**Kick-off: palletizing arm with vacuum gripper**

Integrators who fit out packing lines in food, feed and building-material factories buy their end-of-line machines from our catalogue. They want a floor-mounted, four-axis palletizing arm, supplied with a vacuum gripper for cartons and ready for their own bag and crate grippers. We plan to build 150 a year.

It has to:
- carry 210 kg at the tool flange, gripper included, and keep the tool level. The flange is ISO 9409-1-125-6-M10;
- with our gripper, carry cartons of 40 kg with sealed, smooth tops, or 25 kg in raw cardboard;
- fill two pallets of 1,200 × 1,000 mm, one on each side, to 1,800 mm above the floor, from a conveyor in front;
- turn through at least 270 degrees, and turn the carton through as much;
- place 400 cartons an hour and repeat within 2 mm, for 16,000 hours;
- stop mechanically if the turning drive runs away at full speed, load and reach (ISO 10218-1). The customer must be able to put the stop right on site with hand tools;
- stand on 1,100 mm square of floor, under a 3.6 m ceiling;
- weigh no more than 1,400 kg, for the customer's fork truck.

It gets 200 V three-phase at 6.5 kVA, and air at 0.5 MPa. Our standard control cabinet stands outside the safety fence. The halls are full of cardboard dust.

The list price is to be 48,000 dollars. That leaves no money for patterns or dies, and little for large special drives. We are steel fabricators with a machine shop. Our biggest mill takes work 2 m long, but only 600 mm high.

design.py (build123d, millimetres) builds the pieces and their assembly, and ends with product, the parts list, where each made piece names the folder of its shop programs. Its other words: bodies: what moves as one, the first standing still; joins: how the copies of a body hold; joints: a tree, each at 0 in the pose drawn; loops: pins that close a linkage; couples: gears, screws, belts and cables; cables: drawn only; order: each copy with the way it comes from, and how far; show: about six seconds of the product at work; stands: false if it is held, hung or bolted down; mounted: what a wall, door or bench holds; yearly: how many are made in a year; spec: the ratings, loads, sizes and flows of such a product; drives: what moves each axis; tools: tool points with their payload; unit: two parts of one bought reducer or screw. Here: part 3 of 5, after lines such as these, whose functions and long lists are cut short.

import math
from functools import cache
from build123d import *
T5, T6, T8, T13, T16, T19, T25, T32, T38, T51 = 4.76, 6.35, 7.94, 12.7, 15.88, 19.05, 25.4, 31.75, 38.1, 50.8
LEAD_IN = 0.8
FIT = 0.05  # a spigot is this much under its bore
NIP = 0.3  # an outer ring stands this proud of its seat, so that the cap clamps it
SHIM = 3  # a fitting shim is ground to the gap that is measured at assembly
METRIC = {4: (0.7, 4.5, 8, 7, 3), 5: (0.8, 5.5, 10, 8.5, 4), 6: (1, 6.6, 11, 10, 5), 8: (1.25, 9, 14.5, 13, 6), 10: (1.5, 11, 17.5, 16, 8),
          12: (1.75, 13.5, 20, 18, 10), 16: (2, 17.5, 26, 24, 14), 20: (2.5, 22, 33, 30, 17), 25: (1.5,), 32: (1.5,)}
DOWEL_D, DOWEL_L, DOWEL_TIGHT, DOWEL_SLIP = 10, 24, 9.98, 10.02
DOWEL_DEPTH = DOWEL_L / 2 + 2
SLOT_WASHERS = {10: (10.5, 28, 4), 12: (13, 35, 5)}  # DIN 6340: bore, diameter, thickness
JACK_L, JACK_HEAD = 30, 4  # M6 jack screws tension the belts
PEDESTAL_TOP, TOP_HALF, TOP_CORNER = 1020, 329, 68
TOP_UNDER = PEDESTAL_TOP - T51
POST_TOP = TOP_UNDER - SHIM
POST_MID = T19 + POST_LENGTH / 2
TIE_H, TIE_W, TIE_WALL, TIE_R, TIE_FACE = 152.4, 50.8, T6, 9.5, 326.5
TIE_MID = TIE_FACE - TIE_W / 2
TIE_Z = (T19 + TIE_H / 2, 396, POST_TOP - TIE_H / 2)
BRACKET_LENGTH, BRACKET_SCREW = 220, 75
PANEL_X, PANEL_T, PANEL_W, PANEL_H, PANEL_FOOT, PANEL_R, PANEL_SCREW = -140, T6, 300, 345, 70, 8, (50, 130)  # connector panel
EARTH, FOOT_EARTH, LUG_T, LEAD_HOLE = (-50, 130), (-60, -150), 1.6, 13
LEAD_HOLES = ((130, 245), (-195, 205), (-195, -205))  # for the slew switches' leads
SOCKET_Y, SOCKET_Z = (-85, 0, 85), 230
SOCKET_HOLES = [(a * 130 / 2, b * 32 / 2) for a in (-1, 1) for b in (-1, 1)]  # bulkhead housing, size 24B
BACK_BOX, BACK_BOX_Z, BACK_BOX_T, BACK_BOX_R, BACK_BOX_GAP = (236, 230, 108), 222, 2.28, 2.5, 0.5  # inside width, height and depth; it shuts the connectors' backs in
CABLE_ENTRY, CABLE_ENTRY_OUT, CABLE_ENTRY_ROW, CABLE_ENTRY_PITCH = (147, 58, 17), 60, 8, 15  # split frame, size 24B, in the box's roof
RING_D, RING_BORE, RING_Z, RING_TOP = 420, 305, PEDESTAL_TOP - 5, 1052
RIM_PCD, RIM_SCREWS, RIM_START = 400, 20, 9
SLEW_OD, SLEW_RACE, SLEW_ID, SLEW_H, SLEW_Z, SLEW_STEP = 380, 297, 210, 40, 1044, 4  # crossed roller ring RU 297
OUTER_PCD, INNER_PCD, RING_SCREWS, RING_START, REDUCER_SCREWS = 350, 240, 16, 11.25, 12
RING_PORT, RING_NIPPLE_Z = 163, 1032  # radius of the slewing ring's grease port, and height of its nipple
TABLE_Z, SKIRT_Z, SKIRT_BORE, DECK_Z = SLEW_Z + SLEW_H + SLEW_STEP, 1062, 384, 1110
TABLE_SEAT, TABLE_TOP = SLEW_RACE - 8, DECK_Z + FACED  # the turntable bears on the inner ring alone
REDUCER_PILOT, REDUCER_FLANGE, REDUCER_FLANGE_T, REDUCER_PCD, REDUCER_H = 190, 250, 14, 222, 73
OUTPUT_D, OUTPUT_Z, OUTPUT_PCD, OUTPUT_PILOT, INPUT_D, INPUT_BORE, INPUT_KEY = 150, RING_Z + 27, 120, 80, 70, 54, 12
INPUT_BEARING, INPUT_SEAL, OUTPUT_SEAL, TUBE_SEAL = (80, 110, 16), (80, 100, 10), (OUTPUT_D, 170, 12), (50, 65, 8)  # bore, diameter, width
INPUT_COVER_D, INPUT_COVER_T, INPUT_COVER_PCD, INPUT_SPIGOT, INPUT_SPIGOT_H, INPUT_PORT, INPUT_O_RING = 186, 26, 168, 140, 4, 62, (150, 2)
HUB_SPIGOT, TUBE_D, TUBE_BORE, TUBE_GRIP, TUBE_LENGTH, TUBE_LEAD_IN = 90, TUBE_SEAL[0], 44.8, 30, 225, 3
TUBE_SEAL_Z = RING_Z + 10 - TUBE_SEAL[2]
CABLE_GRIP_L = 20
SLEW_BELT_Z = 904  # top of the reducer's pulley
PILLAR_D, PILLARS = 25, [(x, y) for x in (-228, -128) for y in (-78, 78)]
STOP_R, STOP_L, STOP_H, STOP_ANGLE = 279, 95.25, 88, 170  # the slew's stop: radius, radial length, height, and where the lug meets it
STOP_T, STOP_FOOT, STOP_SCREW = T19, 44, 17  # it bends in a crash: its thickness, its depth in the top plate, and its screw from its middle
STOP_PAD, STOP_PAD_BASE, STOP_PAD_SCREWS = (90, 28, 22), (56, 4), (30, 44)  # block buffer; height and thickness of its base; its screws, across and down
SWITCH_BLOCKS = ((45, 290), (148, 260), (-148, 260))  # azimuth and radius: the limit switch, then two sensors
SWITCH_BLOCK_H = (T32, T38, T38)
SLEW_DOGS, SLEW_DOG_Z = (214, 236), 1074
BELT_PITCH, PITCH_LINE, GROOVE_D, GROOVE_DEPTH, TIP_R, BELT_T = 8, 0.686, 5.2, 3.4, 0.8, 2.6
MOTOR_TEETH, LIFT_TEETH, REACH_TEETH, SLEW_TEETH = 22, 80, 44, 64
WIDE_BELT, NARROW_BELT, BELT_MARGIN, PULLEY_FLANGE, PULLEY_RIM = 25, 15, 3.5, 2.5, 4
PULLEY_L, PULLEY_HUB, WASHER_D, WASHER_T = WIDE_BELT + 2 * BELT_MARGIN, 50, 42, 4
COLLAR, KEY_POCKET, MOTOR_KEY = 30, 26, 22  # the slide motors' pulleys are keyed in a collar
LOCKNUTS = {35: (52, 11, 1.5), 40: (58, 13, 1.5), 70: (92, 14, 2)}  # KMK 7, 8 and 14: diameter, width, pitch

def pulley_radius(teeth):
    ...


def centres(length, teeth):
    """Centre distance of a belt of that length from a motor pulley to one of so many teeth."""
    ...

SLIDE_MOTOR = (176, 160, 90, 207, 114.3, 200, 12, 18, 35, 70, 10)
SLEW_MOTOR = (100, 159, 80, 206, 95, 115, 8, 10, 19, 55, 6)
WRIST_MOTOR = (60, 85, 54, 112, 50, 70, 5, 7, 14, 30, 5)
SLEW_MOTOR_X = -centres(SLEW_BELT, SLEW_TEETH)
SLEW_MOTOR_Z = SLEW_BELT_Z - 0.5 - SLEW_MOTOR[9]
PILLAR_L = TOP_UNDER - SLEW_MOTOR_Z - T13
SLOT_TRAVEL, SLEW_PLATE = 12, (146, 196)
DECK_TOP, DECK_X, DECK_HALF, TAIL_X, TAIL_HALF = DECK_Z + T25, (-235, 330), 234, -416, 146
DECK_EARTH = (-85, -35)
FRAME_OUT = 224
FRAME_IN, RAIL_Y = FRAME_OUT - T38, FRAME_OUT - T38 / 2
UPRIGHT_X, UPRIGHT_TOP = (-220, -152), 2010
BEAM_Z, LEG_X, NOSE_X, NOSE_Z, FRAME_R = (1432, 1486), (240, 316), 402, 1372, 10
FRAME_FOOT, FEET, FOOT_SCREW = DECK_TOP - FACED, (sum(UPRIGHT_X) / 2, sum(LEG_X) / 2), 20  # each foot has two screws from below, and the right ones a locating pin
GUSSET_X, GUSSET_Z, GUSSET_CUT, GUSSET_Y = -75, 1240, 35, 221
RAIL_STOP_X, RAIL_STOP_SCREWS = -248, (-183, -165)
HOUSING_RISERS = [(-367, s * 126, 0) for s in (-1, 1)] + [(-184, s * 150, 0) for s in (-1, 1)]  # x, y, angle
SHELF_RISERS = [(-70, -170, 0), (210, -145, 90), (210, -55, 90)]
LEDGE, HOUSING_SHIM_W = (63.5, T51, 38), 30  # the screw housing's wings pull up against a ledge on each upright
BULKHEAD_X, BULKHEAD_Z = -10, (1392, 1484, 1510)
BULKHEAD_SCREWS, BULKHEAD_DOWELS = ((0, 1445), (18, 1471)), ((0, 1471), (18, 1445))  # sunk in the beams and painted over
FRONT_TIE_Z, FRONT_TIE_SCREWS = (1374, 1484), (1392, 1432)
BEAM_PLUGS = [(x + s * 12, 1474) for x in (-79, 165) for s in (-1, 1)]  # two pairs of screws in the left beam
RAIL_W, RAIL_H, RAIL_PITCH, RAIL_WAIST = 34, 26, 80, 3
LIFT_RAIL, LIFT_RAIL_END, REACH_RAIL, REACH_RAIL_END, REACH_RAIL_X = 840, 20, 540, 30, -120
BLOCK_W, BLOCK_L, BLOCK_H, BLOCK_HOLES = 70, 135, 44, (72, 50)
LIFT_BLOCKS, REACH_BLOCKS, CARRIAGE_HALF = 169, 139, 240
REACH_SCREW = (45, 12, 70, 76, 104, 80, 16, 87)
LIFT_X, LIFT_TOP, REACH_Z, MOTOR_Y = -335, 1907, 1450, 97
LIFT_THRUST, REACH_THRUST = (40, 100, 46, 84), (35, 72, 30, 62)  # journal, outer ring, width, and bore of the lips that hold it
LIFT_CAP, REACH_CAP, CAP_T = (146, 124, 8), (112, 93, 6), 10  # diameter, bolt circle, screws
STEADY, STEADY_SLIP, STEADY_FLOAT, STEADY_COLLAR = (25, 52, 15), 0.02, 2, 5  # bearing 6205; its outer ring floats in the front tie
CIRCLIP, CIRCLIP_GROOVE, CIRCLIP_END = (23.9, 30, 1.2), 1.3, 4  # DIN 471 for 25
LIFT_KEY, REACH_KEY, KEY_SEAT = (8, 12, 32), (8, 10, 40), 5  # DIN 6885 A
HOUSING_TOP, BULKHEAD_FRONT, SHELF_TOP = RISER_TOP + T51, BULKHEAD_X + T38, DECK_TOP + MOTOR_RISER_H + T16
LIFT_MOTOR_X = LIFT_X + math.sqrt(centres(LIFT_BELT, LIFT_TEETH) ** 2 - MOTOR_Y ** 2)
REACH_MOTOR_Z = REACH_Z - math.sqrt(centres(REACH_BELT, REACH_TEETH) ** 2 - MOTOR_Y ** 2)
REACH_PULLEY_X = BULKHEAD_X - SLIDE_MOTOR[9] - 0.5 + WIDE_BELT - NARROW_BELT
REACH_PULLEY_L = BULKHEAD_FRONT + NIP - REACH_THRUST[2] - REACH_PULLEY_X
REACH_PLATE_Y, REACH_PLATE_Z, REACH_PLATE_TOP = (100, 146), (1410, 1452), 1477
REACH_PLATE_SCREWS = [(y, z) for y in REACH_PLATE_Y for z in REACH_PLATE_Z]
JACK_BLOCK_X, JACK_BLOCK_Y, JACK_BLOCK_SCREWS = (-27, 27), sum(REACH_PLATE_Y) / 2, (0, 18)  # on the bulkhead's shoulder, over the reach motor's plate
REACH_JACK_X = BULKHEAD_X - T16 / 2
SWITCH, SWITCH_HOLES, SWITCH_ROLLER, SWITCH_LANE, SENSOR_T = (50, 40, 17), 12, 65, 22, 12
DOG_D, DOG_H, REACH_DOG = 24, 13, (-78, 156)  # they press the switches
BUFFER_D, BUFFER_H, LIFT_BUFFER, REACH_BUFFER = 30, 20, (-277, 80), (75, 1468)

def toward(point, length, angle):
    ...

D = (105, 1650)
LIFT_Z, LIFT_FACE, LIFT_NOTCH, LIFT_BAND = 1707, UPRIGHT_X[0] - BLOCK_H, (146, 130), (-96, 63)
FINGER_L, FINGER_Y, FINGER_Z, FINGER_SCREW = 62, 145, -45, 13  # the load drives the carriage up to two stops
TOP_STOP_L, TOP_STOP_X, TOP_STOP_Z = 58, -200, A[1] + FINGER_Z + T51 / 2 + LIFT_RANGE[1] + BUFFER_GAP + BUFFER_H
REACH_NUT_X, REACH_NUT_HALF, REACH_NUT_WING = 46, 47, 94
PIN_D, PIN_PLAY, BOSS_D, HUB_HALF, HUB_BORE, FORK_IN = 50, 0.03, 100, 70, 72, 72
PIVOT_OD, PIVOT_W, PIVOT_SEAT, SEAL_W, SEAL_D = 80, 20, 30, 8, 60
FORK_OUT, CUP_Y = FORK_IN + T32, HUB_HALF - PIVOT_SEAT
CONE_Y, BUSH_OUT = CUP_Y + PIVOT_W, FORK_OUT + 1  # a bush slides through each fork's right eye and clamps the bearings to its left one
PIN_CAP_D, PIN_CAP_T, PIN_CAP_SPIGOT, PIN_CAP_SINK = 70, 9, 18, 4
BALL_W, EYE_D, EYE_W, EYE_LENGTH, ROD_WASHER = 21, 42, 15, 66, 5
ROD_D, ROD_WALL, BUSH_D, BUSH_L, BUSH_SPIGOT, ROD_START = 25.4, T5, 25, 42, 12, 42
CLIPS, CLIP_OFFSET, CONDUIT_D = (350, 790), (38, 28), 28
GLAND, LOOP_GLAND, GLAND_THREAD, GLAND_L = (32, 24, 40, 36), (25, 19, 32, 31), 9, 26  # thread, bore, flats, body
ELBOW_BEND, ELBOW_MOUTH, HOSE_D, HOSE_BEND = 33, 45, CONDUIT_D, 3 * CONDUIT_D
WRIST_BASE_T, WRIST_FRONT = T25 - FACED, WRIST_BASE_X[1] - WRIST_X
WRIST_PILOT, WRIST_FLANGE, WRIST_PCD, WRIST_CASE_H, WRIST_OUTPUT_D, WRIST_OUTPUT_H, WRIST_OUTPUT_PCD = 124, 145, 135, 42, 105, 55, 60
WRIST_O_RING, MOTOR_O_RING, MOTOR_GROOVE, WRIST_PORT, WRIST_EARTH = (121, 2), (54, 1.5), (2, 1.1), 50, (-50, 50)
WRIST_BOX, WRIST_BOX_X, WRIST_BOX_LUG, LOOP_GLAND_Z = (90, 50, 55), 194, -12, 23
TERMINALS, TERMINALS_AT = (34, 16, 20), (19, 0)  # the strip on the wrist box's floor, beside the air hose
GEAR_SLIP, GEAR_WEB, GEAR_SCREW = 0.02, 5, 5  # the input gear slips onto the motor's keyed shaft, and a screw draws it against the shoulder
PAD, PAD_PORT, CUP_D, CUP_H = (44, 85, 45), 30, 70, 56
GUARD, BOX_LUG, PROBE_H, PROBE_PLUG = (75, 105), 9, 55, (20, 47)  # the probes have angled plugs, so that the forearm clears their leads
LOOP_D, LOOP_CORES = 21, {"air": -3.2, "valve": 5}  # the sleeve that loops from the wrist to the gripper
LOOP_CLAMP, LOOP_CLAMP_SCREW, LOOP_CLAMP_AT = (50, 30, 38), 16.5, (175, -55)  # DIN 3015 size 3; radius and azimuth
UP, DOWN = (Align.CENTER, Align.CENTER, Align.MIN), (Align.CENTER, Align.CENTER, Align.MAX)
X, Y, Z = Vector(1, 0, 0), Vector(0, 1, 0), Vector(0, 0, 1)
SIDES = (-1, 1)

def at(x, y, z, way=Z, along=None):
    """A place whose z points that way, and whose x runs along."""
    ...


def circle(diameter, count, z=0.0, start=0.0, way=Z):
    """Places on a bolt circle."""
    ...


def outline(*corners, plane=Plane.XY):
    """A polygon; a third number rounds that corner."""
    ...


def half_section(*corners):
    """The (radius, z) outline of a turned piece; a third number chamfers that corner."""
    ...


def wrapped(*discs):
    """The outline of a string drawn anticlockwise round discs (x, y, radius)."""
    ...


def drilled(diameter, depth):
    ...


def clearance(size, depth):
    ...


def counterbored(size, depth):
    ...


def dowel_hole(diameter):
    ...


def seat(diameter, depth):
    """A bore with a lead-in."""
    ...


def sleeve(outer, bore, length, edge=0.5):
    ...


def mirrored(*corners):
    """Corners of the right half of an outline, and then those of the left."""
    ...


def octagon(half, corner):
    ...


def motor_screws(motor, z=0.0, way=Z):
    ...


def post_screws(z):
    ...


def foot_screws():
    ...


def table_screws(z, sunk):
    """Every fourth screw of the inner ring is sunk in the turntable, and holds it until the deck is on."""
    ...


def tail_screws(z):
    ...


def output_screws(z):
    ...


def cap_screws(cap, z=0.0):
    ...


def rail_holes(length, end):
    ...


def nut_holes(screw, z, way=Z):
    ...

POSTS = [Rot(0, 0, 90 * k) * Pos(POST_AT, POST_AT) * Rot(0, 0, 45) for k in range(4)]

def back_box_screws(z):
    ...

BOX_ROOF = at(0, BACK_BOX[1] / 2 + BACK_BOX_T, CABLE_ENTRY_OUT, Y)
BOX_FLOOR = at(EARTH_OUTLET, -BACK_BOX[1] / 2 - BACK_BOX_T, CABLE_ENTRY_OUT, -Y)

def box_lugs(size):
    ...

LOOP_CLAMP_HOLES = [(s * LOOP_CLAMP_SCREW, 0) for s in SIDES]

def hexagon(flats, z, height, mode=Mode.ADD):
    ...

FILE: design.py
@cache
def make_ring(bore, outer, width):
    with BuildPart() as ring:
        Cylinder(outer / 2, width, align=UP)
        Cylinder(bore / 2, width, align=UP, mode=Mode.SUBTRACT)
    return ring.part


@cache
def make_dowel(diameter=DOWEL_D, length=DOWEL_L):
    with BuildPart() as dowel:  # ISO 2338 and 8734
        Cylinder(diameter / 2, length, align=UP)
        chamfer(dowel.edges().filter_by(GeomType.CIRCLE), diameter / 10)
    return dowel.part


@cache
def make_diamond_pin():
    """A dowel whose upper half is relieved to two lands, at +y and -y: it locates along y alone."""
    with BuildPart() as pin:
        add(make_dowel())
        with BuildSketch(Plane.XY.offset(DOWEL_L / 2)):
            Circle(DOWEL_D)
            Polygon(*mirrored((1.2, -DOWEL_D / 2), (4, 0), (1.2, DOWEL_D / 2)), align=None, mode=Mode.SUBTRACT)
        extrude(amount=DOWEL_L / 2, mode=Mode.SUBTRACT)
    return pin.part


@cache
def make_circlip():
    bore, outer, thickness = CIRCLIP
    with BuildPart() as clip:
        with BuildSketch():
            Circle(outer / 2)
            with Locations(*[(outer / 2 - 0.5, s * 3) for s in SIDES]):
                Circle(2.2)
                Circle(1, mode=Mode.SUBTRACT)
            Circle(bore / 2, mode=Mode.SUBTRACT)
            Rectangle(outer, 2, align=(Align.MIN, Align.CENTER), mode=Mode.SUBTRACT)
        extrude(amount=thickness)
    return clip.part


@cache
def make_locknut(size):
    outer, width, _ = LOCKNUTS[size]
    with BuildPart() as nut:  # its locking screws aren't drawn
        sleeve(outer, size, width)
        with PolarLocations(outer / 2, 4):
            Box(5, 6, width, align=UP, mode=Mode.SUBTRACT)
    return nut.part


@cache
def make_race(bore, outer, width, inner, taper=0.0):
    """One ring of a bearing; the rolling parts aren't drawn."""
    mid, side = (bore + outer) / 4 + (-0.05 if inner else 0.05), (bore if inner else outer) / 2
    way = [(mid + taper, width), (mid - taper, 0)] if taper else [(mid, width), (mid + 2, width / 2), (mid, 0)]
    with BuildPart() as ring:
        revolve(half_section((side, 0, 0.5), (side, width, 0.5), *way), Axis.Z)
    return ring.part


@cache
def make_slewing_ring(inner):
    with BuildPart() as ring:
        race = SLEW_RACE / 2 + (-0.05 if inner else 0.05)
        edge = (SLEW_ID if inner else SLEW_OD) / 2
        revolve(half_section((edge, 0, 1), (edge, SLEW_H, 1), (race, SLEW_H), (race, 26), (race + 6, 20), (race, 14), (race, 0)), Axis.Z)
        if inner:
            with Locations(*circle(INNER_PCD, RING_SCREWS, SLEW_H, RING_START)):
                drilled(12, SLEW_H)
        else:
            with Locations(*circle(OUTER_PCD, RING_SCREWS, SLEW_H, RING_START)):
                counterbored(12, SLEW_H)
            with Locations(at(RING_PORT, 0, 0, -Z)):
                drilled(4, SLEW_H / 2 + 2)  # grease port
            with Locations(at(RING_PORT, 0, SLEW_H / 2, X)):
                drilled(3, RING_PORT - race)
    return ring.part


@cache
def make_slew_reducer_case():
    bore, pilot, room = OUTPUT_D / 2 + 0.1, (REDUCER_PILOT - FIT) / 2, INPUT_BEARING[0] / 2 + 5
    seal, seal_z, (groove, cord) = OUTPUT_SEAL[1] / 2, REDUCER_FLANGE_T - OUTPUT_SEAL[2], INPUT_O_RING
    with BuildPart() as case:
        revolve(half_section((room, 10 - REDUCER_H), (INPUT_SPIGOT / 2, 10 - REDUCER_H), (INPUT_SPIGOT / 2, -REDUCER_H), (pilot, -REDUCER_H, 1), (pilot, 0), (REDUCER_FLANGE / 2, 0),
                             (REDUCER_FLANGE / 2, REDUCER_FLANGE_T), (seal, REDUCER_FLANGE_T, LEAD_IN), (seal, seal_z), (bore, seal_z), (bore, -40.1), (room, -40.1)), Axis.Z)
        with Locations((0, 0, -REDUCER_H)):
            add(make_ring(groove, groove + 2.7 * cord, 0.75 * cord), mode=Mode.SUBTRACT)
        with Locations(*circle(REDUCER_PCD, REDUCER_SCREWS, REDUCER_FLANGE_T)):
            clearance(10, REDUCER_FLANGE_T)
        with Locations(*circle(INPUT_COVER_PCD, 6, -REDUCER_H, way=-Z)):
            drilled(8, 18)
    return case.part


@cache
def make_slew_reducer_output():
    top, pilot = OUTPUT_Z - RING_Z, (OUTPUT_PILOT - PIN_PLAY) / 2
    with BuildPart() as output:
        revolve(half_section((INPUT_D / 2 + 12.1, -40), (OUTPUT_D / 2, -40), (OUTPUT_D / 2, top, 1), (pilot, top), (pilot, top + 6, LEAD_IN), (TUBE_SEAL[1] / 2 + 1, top + 6),
                             (TUBE_SEAL[1] / 2 + 1, 10.1), (INPUT_D / 2 + 12.1, 10.1)), Axis.Z)
        with Locations(*output_screws(top)):
            drilled(12, 26)
        with Locations((-OUTPUT_PCD / 2, 0, top)):
            dowel_hole(DOWEL_SLIP)
    return output.part


def keyway_depth(bore, key):
    return bore / 2 + (2.8 if key < 8 else 3.3)


@cache
def make_pulley(teeth, belt, bore, key, length=0.0, collar=0.0, flanged=True):
    """HTD 8M, flanged on both sides or on neither, from z = 0. A hub runs on to length, and a collar behind it."""
    tip, top = pulley_radius(teeth), belt + 2 * BELT_MARGIN
    with BuildPart() as pulley:
        with BuildSketch(Plane.XY.rotated((0, 0, 180 / teeth))) as wheel:
            Circle(tip)
            with PolarLocations(tip - GROOVE_DEPTH + GROOVE_D / 2, teeth):
                Circle(GROOVE_D / 2, mode=Mode.SUBTRACT)
            fillet(wheel.vertices(), TIP_R)
        extrude(amount=top)
        if flanged:
            with Locations((0, 0, 0), (0, 0, top - PULLEY_FLANGE)):
                Cylinder(tip + PULLEY_RIM, PULLEY_FLANGE, align=UP)
        if length:
            with Locations((0, 0, top)):
                Cylinder(PULLEY_HUB / 2, length - top, align=UP)
        if collar:
            Cylinder(PULLEY_HUB / 2, collar, align=DOWN)
        with Locations((0, 0, length or top)):
            seat(bore, (length or top) + collar)
        with Locations((0, 0, -collar)):  # DIN 6885; in a collar it ends short of the thin wall under the teeth
            Box(keyway_depth(bore, key), key, KEY_POCKET if collar else length or top, align=(Align.MIN, Align.CENTER, Align.MIN), mode=Mode.SUBTRACT)
    return pulley.part


def key(shaft, width, z, length):
    """The parallel key of a shaft, on its +x side."""
    with Locations((shaft / 2 - 3, 0, z)):
        Box(keyway_depth(shaft, width) - 0.3 - shaft / 2 + 3, width - 0.02, length, align=(Align.MIN, Align.CENTER, Align.MIN))


@cache
def make_slew_reducer_input():
    shoulder, journal, bearing = SLEW_BELT_Z - RING_Z, INPUT_BEARING[0] / 2, INPUT_SPIGOT_H - REDUCER_H
    end = shoulder - PULLEY_L - LOCKNUTS[INPUT_D][1] - 2
    with BuildPart() as shaft:
        revolve(half_section((INPUT_BORE / 2, end), (INPUT_D / 2, end, 1), (INPUT_D / 2, shoulder), (journal, shoulder, 1), (journal, bearing), (journal + 3, bearing), (journal + 3, -40),
                             (INPUT_D / 2 + 12, -40), (INPUT_D / 2 + 12, 10), (INPUT_BORE / 2, 10)), Axis.Z)
        with Locations((0, 0, 10)):
            drilled(*TUBE_SEAL[1:])
        key(INPUT_D, INPUT_KEY, shoulder - PULLEY_L + 2, PULLEY_L - 4)
    return shaft.part


@cache
def make_motor(motor):
    """The flange lies on z = 0 and the shaft points to +z; the terminal housing with its two sockets is on +y."""
    square, body, encoder, length, pilot, _, screw, flange, shaft, _, _ = motor
    with BuildPart() as case:
        extrude(outline(*octagon(square / 2, square / 25)), -flange)
        extrude(outline(*[(*p, square / 12) for p in octagon(square / 2, 0.29 * square)]), -body)
        Cylinder(encoder / 2, length, align=DOWN)
        chamfer(case.faces().sort_by(Axis.Z)[0].edges(), 3)
        Cylinder((pilot - FIT) / 2, 3, align=UP)
        with Locations((0, square / 2, -0.4 * body)):
            Box(0.4 * square, 0.16 * square, 0.4 * body, align=(Align.CENTER, Align.MIN, Align.MAX))
        with Locations(*[socket.position for socket in motor_sockets(motor)]):
            Cylinder(0.07 * square, 0.1 * body, align=UP)
        with Locations(*motor_screws(motor)):
            clearance(screw, flange)
        with Locations((0, 0, 3)):
            drilled(shaft + 5.1, 3 + 0.9 * body)
        with Locations((0, 0, -0.25 * body)):
            drilled(square / 2 + 1, 0.55 * body)  # the stator's bore
    return case.part


def motor_sockets(motor):
    """Power and brake, then encoder."""
    return [at(s * 0.1 * motor[0], 0.58 * motor[0], -0.9 * motor[1], -Z) for s in SIDES]


@cache
def make_rotor(motor):
    body, shaft, length, width = motor[1], *motor[8:]
    free = min(PULLEY_L + COLLAR * (motor == SLIDE_MOTOR) - 0.5, length - 8)
    with BuildPart() as rotor:
        revolve(half_section((0, 0.1 - 0.9 * body), (shaft / 2 + 2.5, 0.1 - 0.9 * body), (shaft / 2 + 2.5, length - free), (shaft / 2, length - free), (shaft / 2, length, 0.5), (0, length)), Axis.Z)
        with Locations((0, 0, -0.25 * body - 0.1)):
            Cylinder(motor[0] / 4, 0.55 * body - 0.2, align=DOWN)  # magnets
        key(shaft, width, length - free + 2, min(free - 4, MOTOR_KEY))  # a long key is cut short
        with Locations((0, 0, length)):
            drilled(*shaft_thread(motor))
    return rotor.part


def shaft_thread(motor):
    """Size and depth of the thread in a motor's shaft end."""
    return (GEAR_SCREW, 13) if motor == WRIST_MOTOR else (8, 20)


@cache
def make_belt(length, teeth, width):
    """From the motor pulley at the origin to the large one on +x; its teeth aren't drawn."""
    wheels = ((0, 0, pulley_radius(MOTOR_TEETH)), (centres(length, teeth), 0, pulley_radius(teeth)))
    with BuildPart() as belt:
        extrude(wrapped(*[(x, y, r + BELT_T) for x, y, r in wheels]), width)
        extrude(wrapped(*wheels), width, mode=Mode.SUBTRACT)
    return belt.part


def rail_section(play=0.0):
    half, waist = RAIL_W / 2 + play, RAIL_W / 2 - RAIL_WAIST + play
    return outline(*mirrored((half, 0), (half, 8), (waist, 8 + RAIL_WAIST), (waist, 17), (half, 17 + RAIL_WAIST), (half, RAIL_H + play)), plane=Plane.YZ)


@cache
def make_rail(length, end):
    with BuildPart() as rail:
        extrude(rail_section(), length, dir=X)
        with Locations(*[(x, 0, RAIL_H) for x in rail_holes(length, end)]):
            clearance(8, RAIL_H)
            drilled(14, 11)
    return rail.part


@cache
def make_guide_block():
    with BuildPart() as block:
        with Locations((0, 0, BLOCK_H)):
            Box(BLOCK_L - 30, BLOCK_W, BLOCK_H - 7.5, align=DOWN)
            with GridLocations(*BLOCK_HOLES, 2, 2):
                drilled(8, 13)
        with Locations(*[(s * (BLOCK_L / 2 - 7.5), 0, BLOCK_H - 1) for s in SIDES]):
            Box(15, BLOCK_W - 2, BLOCK_H - 8.5, align=DOWN)  # end caps with their seals
        extrude(rail_section(0.03), BLOCK_L, both=True, mode=Mode.SUBTRACT)
    return block.part


def ball_track(radius, lead):
    """One turn of the groove."""
    with BuildPart() as track:
        with BuildSketch(Plane.XZ):
            with Locations((radius + 0.5, 0)):
                Circle(lead / 4)
        sweep(path=Edge.make_helix(lead, lead, radius + 0.5), is_frenet=True)
    return track.part


@cache
def make_key(height, width, length):
    with BuildPart() as bar:
        with BuildSketch():
            SlotOverall(length, width)
        extrude(amount=height)
    return bar.part


def key_at(thrust, pulley):
    return at(thrust[0] / 2 - KEY_SEAT, 0, -thrust[2] - pulley / 2, X, Z)


@cache
def make_ball_screw(screw, length, thrust, pulley, key, steady=False):
    """z = 0 is the shoulder on its bearings; the journal below carries them, the pulley and the locknut."""
    radius, lead, journal = screw[0] / 2, screw[1], thrust[0]
    end = -thrust[2] - pulley - LOCKNUTS[journal][1] - 2
    with BuildPart() as shaft:
        Cylinder(radius, length, align=UP, rotation=(0, 0, 90))
        with Locations(*[(0, 0, z) for z in range(CAP_T + lead, int(length - 1.4 * lead), lead)]):
            add(ball_track(radius, lead), mode=Mode.SUBTRACT)
        revolve(half_section((0, end), (journal / 2, end, 1), (journal / 2, 0), (0, 0)), Axis.Z)
        add(key_at(thrust, pulley) * make_key(*key), mode=Mode.SUBTRACT)
        if steady:
            collar = length + STEADY_COLLAR
            groove = collar + STEADY[2]
            with Locations((0, 0, length)):
                Cylinder(STEADY[0] / 2 + 3, STEADY_COLLAR, align=UP)
            revolve(half_section((0, collar), (STEADY[0] / 2, collar), (STEADY[0] / 2, groove + CIRCLIP_END, 0.5), (0, groove + CIRCLIP_END)), Axis.Z)
            with Locations((0, 0, groove)):
                add(make_ring(*CIRCLIP[:2], CIRCLIP_GROOVE), mode=Mode.SUBTRACT)
    return shaft.part


@cache
def make_ball_nut(screw):
    """The flange's seating face lies on z = 0."""
    diameter, _, body, length, flange, flats, thickness, _ = screw
    with BuildPart() as nut:
        Cylinder(flange / 2, thickness, align=DOWN)
        Box(flange, flats, thickness, align=DOWN, mode=Mode.INTERSECT)
        Cylinder((body - FIT) / 2, length - thickness, align=UP)
        Cylinder(diameter / 2 + 0.1, 2 * length, mode=Mode.SUBTRACT)
        with Locations(*nut_holes(screw, -thickness, -Z)):
            counterbored(8, thickness)
    return nut.part


@cache
def make_buffer(diameter, height, stud=8, stud_length=12):
    with BuildPart() as buffer:
        revolve(half_section((0, -stud_length), (stud / 2, -stud_length, 0.6), (stud / 2, 0), (diameter / 2, 0), (diameter / 2, height, diameter / 10), (0, height)), Axis.Z)
    return buffer.part


@cache
def make_stop_pad():
    """A block on a steel base; y runs down from its top edge."""
    (width, height, thickness), (base, sheet), hanging = STOP_PAD, STOP_PAD_BASE, (Align.CENTER, Align.MIN, Align.MIN)
    with BuildPart() as pad:
        Box(width, height, thickness, align=hanging)
        chamfer(pad.faces().sort_by(Axis.Z)[-1].edges(), 2)
        Box(width, base, sheet, align=hanging)
        with Locations(*[(s * STOP_PAD_SCREWS[0], STOP_PAD_SCREWS[1], sheet) for s in SIDES]):
            clearance(8, sheet)
    return pad.part


@cache
def make_limit_switch():
    """Its roller plunger points to +x, its cable leaves at -x."""
    length, width, height = SWITCH
    with BuildPart() as switch:
        with Locations((-5, 0)):
            Box(length, width, height, align=UP)
        with Locations((length / 2 - 10, 0)):
            Box(10, 14, SWITCH_LANE + 4, align=UP)
        with Locations(at(length / 2 - 5, 0, SWITCH_LANE, X)):
            Cylinder(3, SWITCH_ROLLER - length / 2 + 5, align=UP)
        with Locations((SWITCH_ROLLER, 0, SWITCH_LANE)):
            Cylinder(6, 8)
        with Locations(at(-length / 2 - 5, 0, height / 2, -X)):
            Cylinder(6, 8, align=UP)
        with Locations(*[(0, s * SWITCH_HOLES, height) for s in SIDES]):
            clearance(5, height)
    return switch.part


@cache
def make_sensor():
    with BuildPart() as sensor:
        Box(24, 36, SENSOR_T, align=UP)
        with Locations(at(12, 0, SENSOR_T / 2, X), at(-12, 0, SENSOR_T / 2, -X)):
            Cylinder(4, 3, align=UP)
        with Locations(*[(0, s * SWITCH_HOLES, SENSOR_T) for s in SIDES]):
            clearance(5, SENSOR_T)
    return sensor.part


@cache
def make_box(size, lug_y=0.0):
    """A closed unit with a fixing lug at each end of x."""
    with BuildPart() as box:
        with BuildSketch():
            RectangleRounded(*size[:2], 4)
        extrude(amount=size[2])
        chamfer(box.faces().sort_by(Axis.Z)[-1].edges(), 1.5)
        with Locations((0, lug_y)):
            Box(size[0] + 4 * BOX_LUG - 4, 16, 4, align=UP)
        with Locations(*[(x, lug_y, 4) for x in box_lugs(size)]):
            clearance(5, 4)
    return box.part


WRIST_BOX_PORTS = ((GLAND, Pos(0, 0, WRIST_BOX[2])), (LOOP_GLAND, at(0, -WRIST_BOX[1] / 2, LOOP_GLAND_Z, -Y)))


@cache
def make_wrist_box():
    """The hose from the forearm enters at the top, and the gripper's loop leaves at the front. The sockets are wired to its terminal strip."""
    with BuildPart() as box:
        add(make_box(WRIST_BOX, WRIST_BOX_LUG))
        with Locations((0, 0, WRIST_BOX[2] / 2)):
            Box(*[size - 2 * GLAND_THREAD for size in WRIST_BOX], mode=Mode.SUBTRACT)
        with Locations((*TERMINALS_AT, GLAND_THREAD)):
            Box(*TERMINALS, align=UP)
        for gland, port in WRIST_BOX_PORTS:
            with Locations(port):
                drilled(gland[0], GLAND_THREAD + 1)
    return box.part


@cache
def make_socket():
    """Bulkhead housing with its keyed hood latched on; the hood is on +z."""
    with BuildPart() as socket:
        Box(140, 45, 4, align=UP)
        with BuildSketch():
            RectangleRounded(120, 43, 5)
        extrude(amount=75)
        chamfer(socket.faces().sort_by(Axis.Z)[-1].edges(), 4)
        Cylinder(17, 92, align=UP)
        Box(107, 34, 20, align=DOWN)
        with Locations(*[(*p, 4) for p in SOCKET_HOLES]):
            clearance(4, 4)
    return socket.part


@cache
def make_gland(sizes, elbow=False):
    """A fitting that latches in its conduit's corrugation; the elbow's mouth points to +x."""
    thread, bore, flats, body = sizes
    with BuildPart() as gland:
        Cylinder(thread / 2, GLAND_THREAD, align=DOWN)
        hexagon(flats, 0, 6 - 3 * elbow)
        if not elbow:
            Cylinder(body / 2, GLAND_L, align=UP)
        Cylinder(bore / 2, 2 * GLAND_L, mode=Mode.SUBTRACT)
        if elbow:
            with BuildSketch():
                Circle(body / 2 - 1.5)
                Circle(bore / 2, mode=Mode.SUBTRACT)
            revolve(axis=Axis((ELBOW_BEND, 0, 0), Y), revolution_arc=90)
            with Locations(at(ELBOW_BEND, 0, ELBOW_BEND, X)):
                add(make_ring(bore, body, ELBOW_MOUTH - ELBOW_BEND))
    return gland.part


@cache
def make_loop_clamp():
    """Its two halves are drawn as one."""
    _, width, height = LOOP_CLAMP
    with BuildPart() as clamp:
        Box(*LOOP_CLAMP, align=UP)
        chamfer(clamp.edges().filter_by(Axis.Z), 2)
        with Locations(at(0, width / 2, height / 2, Y)):
            drilled(LOOP_D, width)
        with Locations(*[(*p, height) for p in LOOP_CLAMP_HOLES]):
            clearance(6, height)
    return clamp.part


@cache
def make_grommet():
    with BuildPart() as grommet:
        revolve(half_section((2.5, -10), (LEAD_HOLE / 2 + 0.2, -10, 1), (LEAD_HOLE / 2 + 0.2, 0), (9, 0), (9, 3, 1), (2.5, 3)), Axis.Z)
    return grommet.part


@cache
def make_rod_eye():
    """Its shank points to +x."""
    with BuildPart() as eye:
        Cylinder(EYE_D / 2, EYE_W)
        with Locations(at(0, 0, 0, X)):
            Cylinder(7, 26, align=UP)
        with Locations(at(EYE_LENGTH, 0, 0, X)):
            Cylinder(8, EYE_LENGTH - 24, align=DOWN)
        Sphere(14.3, mode=Mode.SUBTRACT)
    return eye.part


@cache
def make_rod_ball():
    with BuildPart() as ball:
        Sphere(14.25)
        Box(EYE_D, EYE_D, BALL_W, mode=Mode.INTERSECT)
        Cylinder(8, BALL_W, mode=Mode.SUBTRACT)
    return ball.part


@cache
def make_conduit_clip():
    with BuildPart() as clip:
        extrude(wrapped((0, 0, ROD_D / 2 + 4), (*CLIP_OFFSET, CONDUIT_D / 2 + 5)), 8, both=True)
        Cylinder(ROD_D / 2, 16, mode=Mode.SUBTRACT)
        with Locations(CLIP_OFFSET):
            Cylinder(CONDUIT_D / 2 + 1, 16, mode=Mode.SUBTRACT)
    return clip.part


@cache
def make_wrist_reducer_case():
    pilot, bore = (WRIST_PILOT - FIT) / 2, WRIST_OUTPUT_D / 2 + 0.1
    with BuildPart() as case:
        revolve(half_section((bore, 7), (pilot, 7, 1), (pilot, 0), (WRIST_FLANGE / 2, 0), (WRIST_FLANGE / 2, -20), (pilot - 1, -20), (pilot - 1, -WRIST_CASE_H, 1),
                             (bore, -WRIST_CASE_H), (bore, -22), (bore + 4, -18), (bore, -14)), Axis.Z)
        with Locations((0, 0, 2)):
            add(make_ring(WRIST_O_RING[0], WRIST_PILOT, 1.35 * WRIST_O_RING[1]), mode=Mode.SUBTRACT)
        with Locations(*circle(WRIST_PCD, 16)):
            clearance(6, 20)
    return case.part


@cache
def make_wrist_reducer_output():
    radius = (WRIST_OUTPUT_D - FIT) / 2
    with BuildPart() as output:
        revolve(half_section((15.1, 6), (radius, 6), (radius, -14), (radius + 4, -18), (radius, -22), (radius, -WRIST_OUTPUT_H, 1), (0, -WRIST_OUTPUT_H), (0, -30.1), (15.1, -30.1)), Axis.Z)
        with Locations(*circle(WRIST_OUTPUT_PCD, 8, -WRIST_OUTPUT_H, way=-Z)):
            drilled(8, 22)
    return output.part


GEAR_TOP, GEAR_BORE_DEPTH = WRIST_BASE_T - 8, WRIST_MOTOR[9] - 7
GEAR_SCREW_Z = GEAR_TOP - GEAR_BORE_DEPTH - GEAR_WEB


@cache
def make_wrist_input_gear():
    shaft, _, width = WRIST_MOTOR[8:]
    with BuildPart() as gear:
        with Locations((0, 0, GEAR_TOP)):
            Cylinder(15, GEAR_TOP + 30, align=DOWN)
            seat(shaft + GEAR_SLIP, GEAR_BORE_DEPTH)
            Box(keyway_depth(shaft, width), width, GEAR_BORE_DEPTH, align=(Align.MIN, Align.CENTER, Align.MAX), mode=Mode.SUBTRACT)
            clearance(GEAR_SCREW, GEAR_BORE_DEPTH + GEAR_WEB)
        with Locations((0, 0, GEAR_SCREW_Z)):
            drilled(METRIC[GEAR_SCREW][2], GEAR_SCREW_Z + 30)
    return gear.part


@cache
def make_slot_nut():
    """z = 0 bears under the slot's lips."""
    with BuildPart() as nut:
        extrude(outline(*mirrored((4, -6.3), (8, -2.3), (8, 0), (4, 0)), plane=Plane.YZ), 10, both=True)
        drilled(8, 7)
    return nut.part


@cache
def make_cup():
    radius = CUP_D / 2
    with BuildPart() as cup:
        revolve(half_section((2.5, 11), (5, 11), (5, 0), (9, 0), (9, -6), (6, -6), (6, -18), (17, -20), (27, -28), (33, -41), (radius, -CUP_H), (radius - 3, -CUP_H),
                             (29, -42), (24, -32), (15, -26), (2.5, -25)), Axis.Z)
    return cup.part


@cache
def make_hose_fitting():
    with BuildPart() as fitting:
        Cylinder(5, 10, align=DOWN)
        hexagon(14, 0, 6)
        Cylinder(6.5, 18, align=UP)
        Cylinder(2.5, 40, mode=Mode.SUBTRACT)
    return fitting.part


@cache
def make_probe():
    with BuildPart() as probe:
        revolve(half_section((0, -100), (6, -100, 1), (6, 0), (9, 0), (9, 6), (6, 6), (6, PROBE_H, 2), (0, PROBE_H)), Axis.Z)
        with Locations(at(0, 0, PROBE_PLUG[1], -X)):
            Cylinder(4.5, PROBE_PLUG[0], align=UP)
    return probe.part


# Where every copy stands, on which link, and in what order it goes in

PLACES, BODIES, JOINS = {}, {"base": []}, []


def put(piece, body, *places):
    """Notes copies of a piece on a link, and gives their names."""
    known = PLACES.setdefault(piece, [])
    names = [f"{piece}-{len(known) + k + 1}" for k in range(len(places))]
    known.extend(places)
    BODIES.setdefault(body, []).extend(names)
    return names


def join(how, firsts, seconds):
    JOINS.extend([a, b, how] for a in firsts for b in seconds)


def step(copies, way=Z, travel=1500):
    return {"put": list(copies), "from": [round(v, 6) for v in way], "travel": travel}


def place_of(copy):
    piece, _, number = copy.rpartition("-")
    return PLACES[piece][int(number) - 1]


def axial(copies, travel, sense=1):
    """Steps that bring each copy in along its own z."""
    ways = {}
    for copy in copies:
        ways.setdefault(tuple(round(v, 6) for v in place_of(copy).z_axis.direction * sense), []).append(copy)
    return [step(names, way, travel) for way, names in ways.items()]


def brought(copies, travel, approach):
    """approach is their way out of a tight spot; without one, they come straight in."""
    return [{"put": copies, "path": [list(move) for move in approach]}] if approach else axial(copies, travel)


def screws(size, length, body, places, *approach):
    """Cap screws whose heads bear on these places, and the steps that drive them."""
    return brought(put(f"Screw M{size}x{length}", body, *places), length + size + 3, approach)


def singly(steps):
    return [{**one, "put": [copy]} for one in steps for copy in one["put"]]


def group(name, steps, way=Z, travel=1500):
    return [{"group": name, "steps": steps}, step([f"@{name}"], way, travel)]


def side(point, angle=0.0, y=0.0):
    """A place in the arm's plane, with z toward the robot's right (-y)."""
    return at(point[0], y, point[1], -Y, Vector(*toward((0, 0), 1, angle)).rotate(Axis.X, 90))


def outward(point, y):
    """On a pivot's axis, with z pointing away from the arm's plane."""
    return at(point[0], y, point[1], Y if y > 0 else -Y)


def raised(places, z):
    return [place * Pos(0, 0, z) for place in places]


def on(frame, places):
    return [frame * place for place in places]


def fit_motor(name, frame, seat_on, rotor_on, motor, pulley=None):
    """A servo on the bench, with its pulley keyed on and held by a washer."""
    steps = [step(put(name, seat_on, frame) + put(f"{name} shaft", rotor_on, frame))]
    if pulley:
        end = frame * Pos(0, 0, motor[9] + 0.5)
        steps += axial(put(pulley, rotor_on, end * Pos(0, 0, -PULLEY_L)), 80) + axial(put("Pulley washer", rotor_on, end), 20)
        steps += screws(8, 20, rotor_on, raised([end], WASHER_T))
    return steps


def motor_fixing(frame, motor, length, body):
    return screws(motor[6], length, body, on(frame, motor_screws(motor, -motor[7], -Z)))


def fit_bearing(kind, inner_on, outer_on, place, housing):
    inner, outer = put(f"{kind} inner ring", inner_on, place), put(f"{kind} outer ring", outer_on, place)
    join("press", outer, housing)
    return inner + outer


def fit_unit(piece, body, frame, holes, height, length, *approach, size=5):
    """A bought switch or box with its screws."""
    return axial(put(piece, body, frame), 26) + singly(screws(size, length, body, [frame * Pos(*p, height) for p in holes], *approach))


def fit_switch(body, frame):
    return fit_unit("Limit switch", body, frame, [(0, s * SWITCH_HOLES) for s in SIDES], SWITCH[2], 25)


def fit_sensor(body, frame):
    return fit_unit("Home sensor", body, frame, [(0, s * SWITCH_HOLES) for s in SIDES], SENSOR_T, 20)


def fit_box(piece, body, frame, size, lug_y=0.0, *approach):
    return fit_unit(piece, body, frame, [(x, lug_y) for x in box_lugs(size)], 4, 12, *approach)


def fit_dog(body, frame):
    return axial(put("Switch dog", body, frame), 20) + screws(6, 16, body, raised([frame], DOG_H - 7))


def fit_lug(body, frame):
    """An earth lead's ring terminal, on a masked spot."""
    return axial(put("Earth lug", body, frame), 10) + screws(6, 8, body, raised([frame], LUG_T))


def fit_nipple(body, place, *drain):
    """A grease nipple, and the screw that plugs the room's outlet."""
    return axial(put("Grease nipple", body, place), 20) + (screws(6, 8, body, drain) if drain else [])


def fit_jack(body, edge, out):
    """A jack screw with its locknut; its head stands so far out of the face that it is screwed into."""
    return axial(put("Nut M6", body, edge), 8) + axial(put("Jack screw", body, edge * Pos(0, 0, out)), JACK_L + 3)


def slot_screws(size, length, body, places, *approach):
    """The screws of a motor plate, on hardened washers that bridge its slots."""
    return singly(brought(put(f"Slot washer M{size}", body, *places), 8, approach) + screws(size, length, body, raised(places, SLOT_WASHERS[size][2]), *approach))


def fit_belt(piece, body, place):
    """It goes over the motor's flanged pulley first, while the plate is loose, and is then slid onto the plain large one.
    Both of the lift's pulleys are flanged, so its belt goes on before the plate's screws."""
    return [{"put": put(piece, body, place), "in_place": "threaded"}]


def press_in(piece, body, into, *places, travel=30):
    copies = put(piece, body, *places)
    join("press", copies, into)
    return axial(copies, travel)


def fill_hub(hub, point, body, pin_on):
    """Sleeve, two tapered roller bearings back to back, their seals, the left seal's ring and the nipple. The hub then enters its fork with 2 to spare."""
    steps = [step(put("Bearing sleeve", pin_on, side(point)), -Y, 200)]
    for s in SIDES:
        steps += [step(fit_bearing("Pivot bearing", pin_on, body, outward(point, s * CUP_Y), hub), Y * s, 60)]
        steps += press_in("Shaft seal", body, hub, outward(point, s * (HUB_HALF - SEAL_W)))
    return steps + axial(put("Seal ring", pin_on, outward(point, CONE_Y)), 40) + fit_nipple(body, place_of(*hub) * at(BOSS_D / 2, 0, 0, X))


def fit_caps(point, body, *faces):
    caps = [outward(point, y) for y in faces]
    return axial(put("Pin cap", body, *caps), 12) + screws(16, 45, body, raised(caps, -PIN_CAP_SINK))


FOOT_EARTH_AT = at(*FOOT_EARTH, T19, Z, Y)
SLEW_SWITCHES_AT = [Rot(0, 0, angle) * at(radius, 0, PEDESTAL_TOP + height, Z, -X) for (angle, radius), height in zip(SWITCH_BLOCKS, SWITCH_BLOCK_H)]


def pedestal():
    foot, posts = put("Foot plate", "base", Location()), put("Post", "base", *raised(POSTS, POST_MID))
    join("weld", posts, foot)
    steps = [step(foot), step(posts)]
    for k in range(4):
        turn, rear = Rot(0, 0, 90 * k), k == 2
        ties = put("Rear tie" if rear else "Cover tie", "base", *[turn * Pos(TIE_MID, 0, z) * Rot(180 * (z < POST_MID), 0, 0) for z in (TIE_Z if rear else TIE_Z[::2])])
        join("weld", ties, [posts[k - 1], posts[k]])
        steps.append(step(ties, turn.x_axis.direction, 400))
        if rear:
            mullion = put("Mullion", "base", Pos(-TIE_MID, 0, TIE_Z[1] + TIE_H / 2))
            join("weld", mullion, ties[1:])
            steps.append(step(mullion, -X, 400))
    plugs = put("Post plug", "base", *raised(POSTS, POST_TOP))
    for plug, post in zip(plugs, posts):
        join("weld", [plug], [post])
    steps = group("pedestal", steps + axial(plugs, 60)) + fit_lug("base", FOOT_EARTH_AT) + axial(put("Post shim", "base", *raised(POSTS, TOP_UNDER)), 60)
    top, (switch, *sensors) = put("Top plate", "base", Pos(0, 0, PEDESTAL_TOP)), [Rot(0, 0, angle) * Pos(radius, 0, PEDESTAL_TOP) for angle, radius in SWITCH_BLOCKS]
    blocks = put("Switch block", "base", switch) + put("Sensor block", "base", *sensors)
    join("weld", blocks, top)
    bench = [step(top), step(blocks), *axial(put("Slew stop", "base", Pos(-STOP_R, 0, PEDESTAL_TOP)), 100)]
    bench += screws(6, 16, "base", [at(STOP_SCREW - STOP_R, 0, TOP_UNDER, -Z)])
    steps += group("top plate", bench) + screws(16, 65, "base", post_screws(PEDESTAL_TOP - 17))
    for s in SIDES:
        pad = at(-STOP_R, s * STOP_T / 2, PEDESTAL_TOP + STOP_H, Y * s, X * s)
        steps += fit_unit("Block buffer", "base", pad, [(t * STOP_PAD_SCREWS[0], STOP_PAD_SCREWS[1]) for t in SIDES], STOP_PAD_BASE[1], 12, size=8)
    bracket_z = PEDESTAL_TOP - T51 / 2
    steps += [step(put("Rear bracket", "base", Pos(-TOP_HALF - TIE_H / 2, 0, bracket_z)), -X, 300)]
    steps += [{"put": [name], "path": [[-27, 0, 0], [0, s * 80, 0]]} for s, name in
              zip(SIDES, put("Screw M12x25", "base", *[at(-TOP_HALF - TIE_WALL, s * BRACKET_SCREW, bracket_z, -X) for s in SIDES]))]
    steps += press_in("Grommet", "base", top, *[Pos(x, y, PEDESTAL_TOP) for x, y in LEAD_HOLES])
    for k, frame in enumerate(SLEW_SWITCHES_AT):
        steps += (fit_sensor if k else fit_switch)("base", frame)
    return steps

SOCKETS = [at(PANEL_X - PANEL_T, y, T19 + SOCKET_Z, -X, Z) for y in SOCKET_Y]
EARTH_AT = at(PANEL_X + LUG_T, EARTH[0], T19 + EARTH[1], X)
SLEW_MOTOR_AT = at(SLEW_MOTOR_X, 0, SLEW_MOTOR_Z)
BACK_BOX_AT = at(PANEL_X, 0, T19 + BACK_BOX_Z, X)
CABLE_ENTRY_AT = BACK_BOX_AT * BOX_ROOF


def slew_reducer():
    """The component set is sealed on the bench, and gets its input bearing."""
    centre, under = Pos(0, 0, RING_Z), Pos(0, 0, RING_Z - REDUCER_H)
    case, shaft, cover = put("Slew reducer case", "base", centre), put("Slew reducer input", "slew input", centre), put("Input cover", "base", under)
    steps = [step(case + put("Slew reducer output", "turret", centre) + shaft)]
    steps += press_in("Output seal", "base", case, centre * Pos(0, 0, REDUCER_FLANGE_T - OUTPUT_SEAL[2]), travel=60)
    steps += press_in("Tube seal", "slew input", shaft, Pos(0, 0, TUBE_SEAL_Z), travel=60)
    steps += [step(put("Cover O-ring", "base", under * Pos(0, 0, 0.75)), -Z, 120)]
    bench = [step(cover), step(fit_bearing("Input bearing", "slew input", "base", under * Pos(0, 0, INPUT_SPIGOT_H - INPUT_BEARING[2]), cover), Z, 40)]
    bench += press_in("Input seal", "base", cover, under * at(0, 0, INPUT_SEAL[2] - INPUT_COVER_T, -Z))
    steps += group("input cover", bench, -Z, 150) + screws(8, 40, "base", on(under, circle(INPUT_COVER_PCD, 6, -INPUT_COVER_T, way=-Z)))
    steps = group("slew reducer", steps) + screws(10, 30, "base", circle(REDUCER_PCD, REDUCER_SCREWS, RING_Z + REDUCER_FLANGE_T))
    for piece, s in zip(("Grease nipple", "Screw M6x8"), SIDES):
        steps += brought(put(piece, "base", under * at(0, s * INPUT_COVER_D / 2, -INPUT_COVER_T / 2, Y * s)), 0, ((0, s * 20, 0), (0, 0, -250), (900, 0, 0)))
    return steps


def slew_drive():
    """To change its belt, the cable entry is split and the connectors' modules are unclipped, and the belt passes over them and their leads."""
    steps = axial(put("Slew pulley", "slew input", at(0, 0, SLEW_BELT_Z, -Z)), 100) + axial(put("Locknut M70", "slew input", at(0, 0, SLEW_BELT_Z - PULLEY_L, -Z)), 100)
    bench = fit_motor("Slew motor", SLEW_MOTOR_AT, "base", "slew motor", SLEW_MOTOR, "Slew motor pulley")
    bench += [step(put("Slew motor plate", "base", at(SLEW_MOTOR_X, 0, SLEW_MOTOR_Z, -Z)), Z, 200), *motor_fixing(SLEW_MOTOR_AT, SLEW_MOTOR, 20, "base")]
    bench += [step(put("Motor pillar", "base", *[Pos(x, y, TOP_UNDER - PILLAR_L) for x, y in PILLARS]), Z, 100)]
    edge = SLEW_MOTOR_X - SLEW_PLATE[0] / 2
    for x, y in PILLARS[:2]:
        bench += fit_jack("base", at(edge, y, SLEW_MOTOR_Z + T13 / 2, -X), JACK_L - (x - 5 - edge))
    steps += [{"group": "slew drive", "steps": bench}, {"put": ["@slew drive"], "path": [[0, 0, -200], [900, 0, 0]]}]
    steps += slot_screws(10, 140, "base", [at(x, y, SLEW_MOTOR_Z, -Z) for x, y in PILLARS], (0, 0, -300), (900, 0, 0))
    return steps + fit_belt("Slew belt", "base", Pos(SLEW_MOTOR_X, 0, SLEW_BELT_Z - PULLEY_L + BELT_MARGIN))


def slew_joint():
    steps = slew_reducer() + slew_drive() + [step(put("Seat ring", "base", Pos(0, 0, RING_Z)))]
    steps += axial(put("Rim screw", "base", *circle(RIM_PCD, RIM_SCREWS, RING_TOP, RIM_START)), 60) + fit_nipple("base", at(RING_D / 2, 0, RING_NIPPLE_Z, X))
    steps += [step(put("Slewing ring outer", "base", Pos(0, 0, SLEW_Z)) + put("Slewing ring inner", "turret", Pos(0, 0, SLEW_Z)))]
    hub, tube = put("Output hub", "turret", Pos(0, 0, OUTPUT_Z)), put("Cable tube", "turret", Pos(0, 0, OUTPUT_Z + TUBE_GRIP))
    join("press", tube, hub)
    bench = [step(hub), step(tube, -Z, 100), *press_in("Cable grip", "turret", hub, Pos(0, 0, DECK_Z - CABLE_GRIP_L / 2), travel=60)]
    bench += press_in("Diamond pin", "turret", hub, Pos(OUTPUT_PCD / 2, 0, TABLE_TOP - SHIM - DOWEL_L / 2))
    steps += axial(put("Dowel", "turret", Pos(-OUTPUT_PCD / 2, 0, OUTPUT_Z - DOWEL_DEPTH)), 30)  # it slips into the reducer's output, and the hub shuts it in
    steps += group("output hub", bench) + screws(12, 80, "base", circle(OUTER_PCD, RING_SCREWS, SLEW_Z + SLEW_H - 13, RING_START))
    table = put("Turntable", "turret", Pos(0, 0, SKIRT_Z))
    dogs = [move for angle in SLEW_DOGS for move in fit_dog("turret", Rot(0, 0, angle) * at(RING_D / 2, 0, SLEW_DOG_Z, X))]
    steps += group("turntable", [step(table), *dogs])
    return steps + screws(12, 40, "turret", table_screws(TABLE_TOP - 13, sunk=True)) + axial(put("Hub shim", "turret", Pos(0, 0, TABLE_TOP)), 60)


def connectors():
    bench = [step(put("Connector panel", "base", Pos(PANEL_X, 0, T19)))]
    bench += fit_lug("base", EARTH_AT * Pos(0, 0, -LUG_T))
    for frame in SOCKETS:
        bench += fit_unit("Connector", "base", frame, SOCKET_HOLES, 4, 10, size=4)
    steps = [{"group": "connector panel", "steps": bench}, {"put": ["@connector panel"], "path": [[0, 0, 200], [900, 0, 0]]}]
    steps += screws(8, 20, "base", [Pos(PANEL_X - PANEL_SCREW[0], s * PANEL_SCREW[1], T19 + PANEL_T) for s in SIDES], (0, 0, PANEL_H + 30), (900, 0, 0))
    box = put("Back box", "base", BACK_BOX_AT)
    bench = [step(box), *press_in("Grommet", "base", box, BACK_BOX_AT * BOX_FLOOR), *fit_unit("Cable entry", "base", CABLE_ENTRY_AT, SOCKET_HOLES, CABLE_ENTRY[2], 25)]
    bench += axial(put("Nut M5", "base", *[CABLE_ENTRY_AT * at(*p, -BACK_BOX_T, -Z) for p in SOCKET_HOLES]), 10)
    way = [[30, 0, 0], [0, 0, 120], [900, 0, 0]]
    steps += [{"group": "back box", "steps": bench}, {"put": ["@back box"], "path": way}]
    return steps + [{"put": put("Button screw", "base", *on(BACK_BOX_AT, back_box_screws(BACK_BOX_T))), "path": way}]


def side_frame(piece, s):
    """Welded with its gusset, top stop and ledge, and then finished on the mill."""
    frame = put(piece, "turret", side((0, 0), y=s * RAIL_Y + T38 / 2))
    gusset, stop = put("Gusset", "turret", side((0, 0), y=s * (GUSSET_Y - T13 / 2) + T13 / 2)), put("Top stop", "turret", at(TOP_STOP_X, s * FRAME_IN, TOP_STOP_Z, -Y * s, X * s))
    ledge = put("Housing ledge", "turret", at(HOUSING_RISERS[-1][0], s * (FRAME_IN - LEDGE[1] / 2), HOUSING_TOP + SHIM + LEDGE[2], -Z, X * -s))
    join("weld", gusset + stop + ledge, frame)
    steps = group(piece.lower(), [step(frame), step(gusset, Y * s, 100), *axial(stop, 100), step(ledge, -Y * s, 100)], Y * s, 100)
    return steps + axial(put("Frame screw", "turret", *[outward(p, s * (FRAME_OUT - 11)) for p in BULKHEAD_SCREWS]), 60)


def slewing_frame():
    """Whole, it is too tall for the mill, so it is dowelled and screwed together from finished parts. A round pin and a diamond pin under the right
    side frame locate the portal on the deck; the hub's spigot and one diamond pin locate the deck."""
    deck, lug = put("Deck", "turret", Pos(0, 0, DECK_Z)), put("Stop lug", "turret", Pos(STOP_R, 0, DECK_Z))
    risers = [copy for piece, places in (("Riser", HOUSING_RISERS), ("Motor riser", SHELF_RISERS))
              for copy in put(piece, "turret", *[Pos(x, y, DECK_TOP) * Rot(0, 0, angle) for x, y, angle in places])]
    join("weld", risers + lug, deck)
    bench = group("deck", [step(deck), step(lug, -Z, 100), step(risers)])
    for piece, x in zip(("Dowel", "Diamond pin"), FEET):
        bench += press_in(piece, "turret", deck, Pos(x, -RAIL_Y, FRAME_FOOT - DOWEL_L / 2))
    portal = [step(BULKHEAD), *press_in("Dowel", "turret", BULKHEAD, *[outward(p, s * (FRAME_IN - DOWEL_L / 2)) for p in BULKHEAD_DOWELS for s in SIDES])]
    bench += group("portal", portal + side_frame("Side frame", -1) + side_frame("Left side frame", 1))
    steps = group("frame", bench + screws(12, 35, "turret", [at(x, s * RAIL_Y, DECK_Z + 13, -Z) for x in foot_screws() for s in SIDES]))
    steps += axial(put("Buffer", "turret", *[at(TOP_STOP_X, s * FINGER_Y, TOP_STOP_Z, -Z) for s in SIDES]), 20)
    steps += screws(12, 70, "turret", table_screws(DECK_TOP - 13, sunk=False), (0, 0, 160), (900, 0, 0))
    steps += screws(12, 30, "turret", tail_screws(DECK_TOP - 13)) + screws(6, 8, "turret", [outward(p, FRAME_OUT) for p in BEAM_PLUGS])
    steps += screws(12, 100, "turret", output_screws(DECK_TOP - 13), (0, 0, 190), (900, 0, 0)) + fit_lug("turret", Pos(*DECK_EARTH, DECK_TOP))
    for rail, frame, length, end, way, carriage, centre, spacing in (
            ("Lift rail", at(UPRIGHT_X[0], 0, UPRIGHT_TOP, -X, -Z), LIFT_RAIL, LIFT_RAIL_END, Z, "lift carriage", UPRIGHT_TOP - LIFT_Z, LIFT_BLOCKS),
            ("Reach rail", Pos(REACH_RAIL_X, 0, BEAM_Z[1]), REACH_RAIL, REACH_RAIL_END, X, "reach carriage", D[0] - REACH_RAIL_X, REACH_BLOCKS)):
        rails = [frame * Pos(0, s * RAIL_Y) for s in SIDES]
        steps += axial(put(rail, "turret", *rails), 100)
        steps += screws(8, 30, "turret", [place * Pos(x, 0, RAIL_H - 11) for place in rails for x in rail_holes(length, end)])
        for s in (SIDES if way == X else SIDES[::-1]):
            steps.append(step(put("Guide block", carriage, *[place * Pos(centre + s * spacing / 2, 0) for place in rails]), way, 700))
    steps += [step(put("Rail stop", "turret", *[Pos(0, s * RAIL_Y, UPRIGHT_TOP) for s in SIDES]), Z, 50)]
    return steps + screws(8, 20, "turret", [Pos(x, s * RAIL_Y, UPRIGHT_TOP + T6) for x in RAIL_STOP_SCREWS for s in SIDES])


BULKHEAD = put("Bulkhead", "turret", at(BULKHEAD_FRONT, 0, REACH_Z, X))
LIFT_MOTOR_AT = at(LIFT_MOTOR_X, -MOTOR_Y, SHELF_TOP, -Z, Y)
REACH_MOTOR_AT = at(BULKHEAD_X, MOTOR_Y, REACH_MOTOR_Z, -X, -Y)
REACH_LENGTH = NOSE_X + STEADY_FLOAT - STEADY_COLLAR - BULKHEAD_FRONT - NIP
LIFT_LENGTH = LIFT_TOP - HOUSING_TOP - NIP


def screw_on_bench(name, frame, nut_at, block_at, screw, cap):
    """A ball screw with its nut, nut block and bearing cap."""
    axis, body, carriage = frame.z_axis.direction, f"{name.lower()} screw", f"{name.lower()} carriage"
    steps = [step(put(f"{name} screw", body, frame) + put(f"{name} nut", carriage, nut_at)), step(put(f"{name} nut block", carriage, block_at), axis, 500)]
    steps += screws(8, 20, carriage, on(nut_at, nut_holes(screw, 9 - screw[6], -Z)))
    return steps + [step(put(cap, "turret", frame), -axis, 200)]


def reach_drive():
    frame, nut_x = at(BULKHEAD_FRONT + NIP, 0, REACH_Z, X), D[0] + REACH_NUT_X
    plate = at(BULKHEAD_X, MOTOR_Y, REACH_MOTOR_Z, X)
    steps = [{"put": put("Reach motor plate", "turret", plate), "path": [[-30, 0, 0], [0, 0, 900]]}]
    steps += slot_screws(12, 40, "turret", [at(BULKHEAD_X - T16, y, z, -X) for y, z in REACH_PLATE_SCREWS])
    block = Pos(0, JACK_BLOCK_Y, BULKHEAD_Z[1])
    steps += fit_unit("Jack block", "turret", block, [(x, 0) for x in JACK_BLOCK_SCREWS], T13, 25, size=8)
    steps += fit_jack("turret", block * Pos(REACH_JACK_X, 0, T13), JACK_L - (BULKHEAD_Z[1] + T13 - REACH_PLATE_TOP))
    bench = fit_motor("Slide motor", REACH_MOTOR_AT, "turret", "reach motor", SLIDE_MOTOR, "Reach motor pulley")
    steps += group("reach motor", bench, X, 700) + motor_fixing(REACH_MOTOR_AT, SLIDE_MOTOR, 30, "turret")
    steps += axial(put("Long buffer", "turret", at(BULKHEAD_FRONT, *REACH_BUFFER, X)), 20)
    bench = screw_on_bench("Reach", frame, at(nut_x, 0, REACH_Z, X, Z), at(nut_x, 0, REACH_Z, -X, Z), REACH_SCREW, "Bearing cap")
    pair = [frame * Pos(0, 0, -k * REACH_THRUST[2] / 2) for k in (1, 2)]
    bench += [step(put("Screw bearing inner ring", "reach screw", place) + put("Screw bearing outer ring", "turret", place), -X, 200) for place in pair]
    steady = at(NOSE_X + STEADY_FLOAT, 0, REACH_Z, X)
    bench += [step(put("Steady bearing inner ring", "reach screw", steady) + put("Steady bearing outer ring", "turret", steady), X, 50)]
    bench += axial(put("Circlip", "reach screw", steady * Pos(0, 0, STEADY[2])), 20)
    steps += group("reach screw", bench + axial(put("Key", "reach screw", frame * key_at(REACH_THRUST, REACH_PULLEY_L)), 20), X, 700)
    steps += singly(screws(8, 25, "turret", on(frame, cap_screws(REACH_CAP, CAP_T))))
    belt = at(REACH_PULLEY_X + BELT_MARGIN, MOTOR_Y, REACH_MOTOR_Z, X, Vector(0, -MOTOR_Y, REACH_Z - REACH_MOTOR_Z).normalized())
    steps += [step(put("Reach pulley", "reach screw", at(REACH_PULLEY_X, 0, REACH_Z, X)), -X, 500), *fit_belt("Reach belt", "turret", belt)]
    steps += axial(put("Locknut M35", "reach screw", at(REACH_PULLEY_X, 0, REACH_Z, -X)), 100)
    bench = [step(put("Front tie", "turret", at(NOSE_X, 0, REACH_Z, -X, -Y)))]
    steps += group("front tie", bench + axial(put("Buffer", "turret", at(NOSE_X, *REACH_BUFFER, -X)), 20), X, 300)
    return steps + screws(12, 40, "turret", [at(NOSE_X + T19, s * RAIL_Y, z, X) for s in SIDES for z in FRONT_TIE_SCREWS])
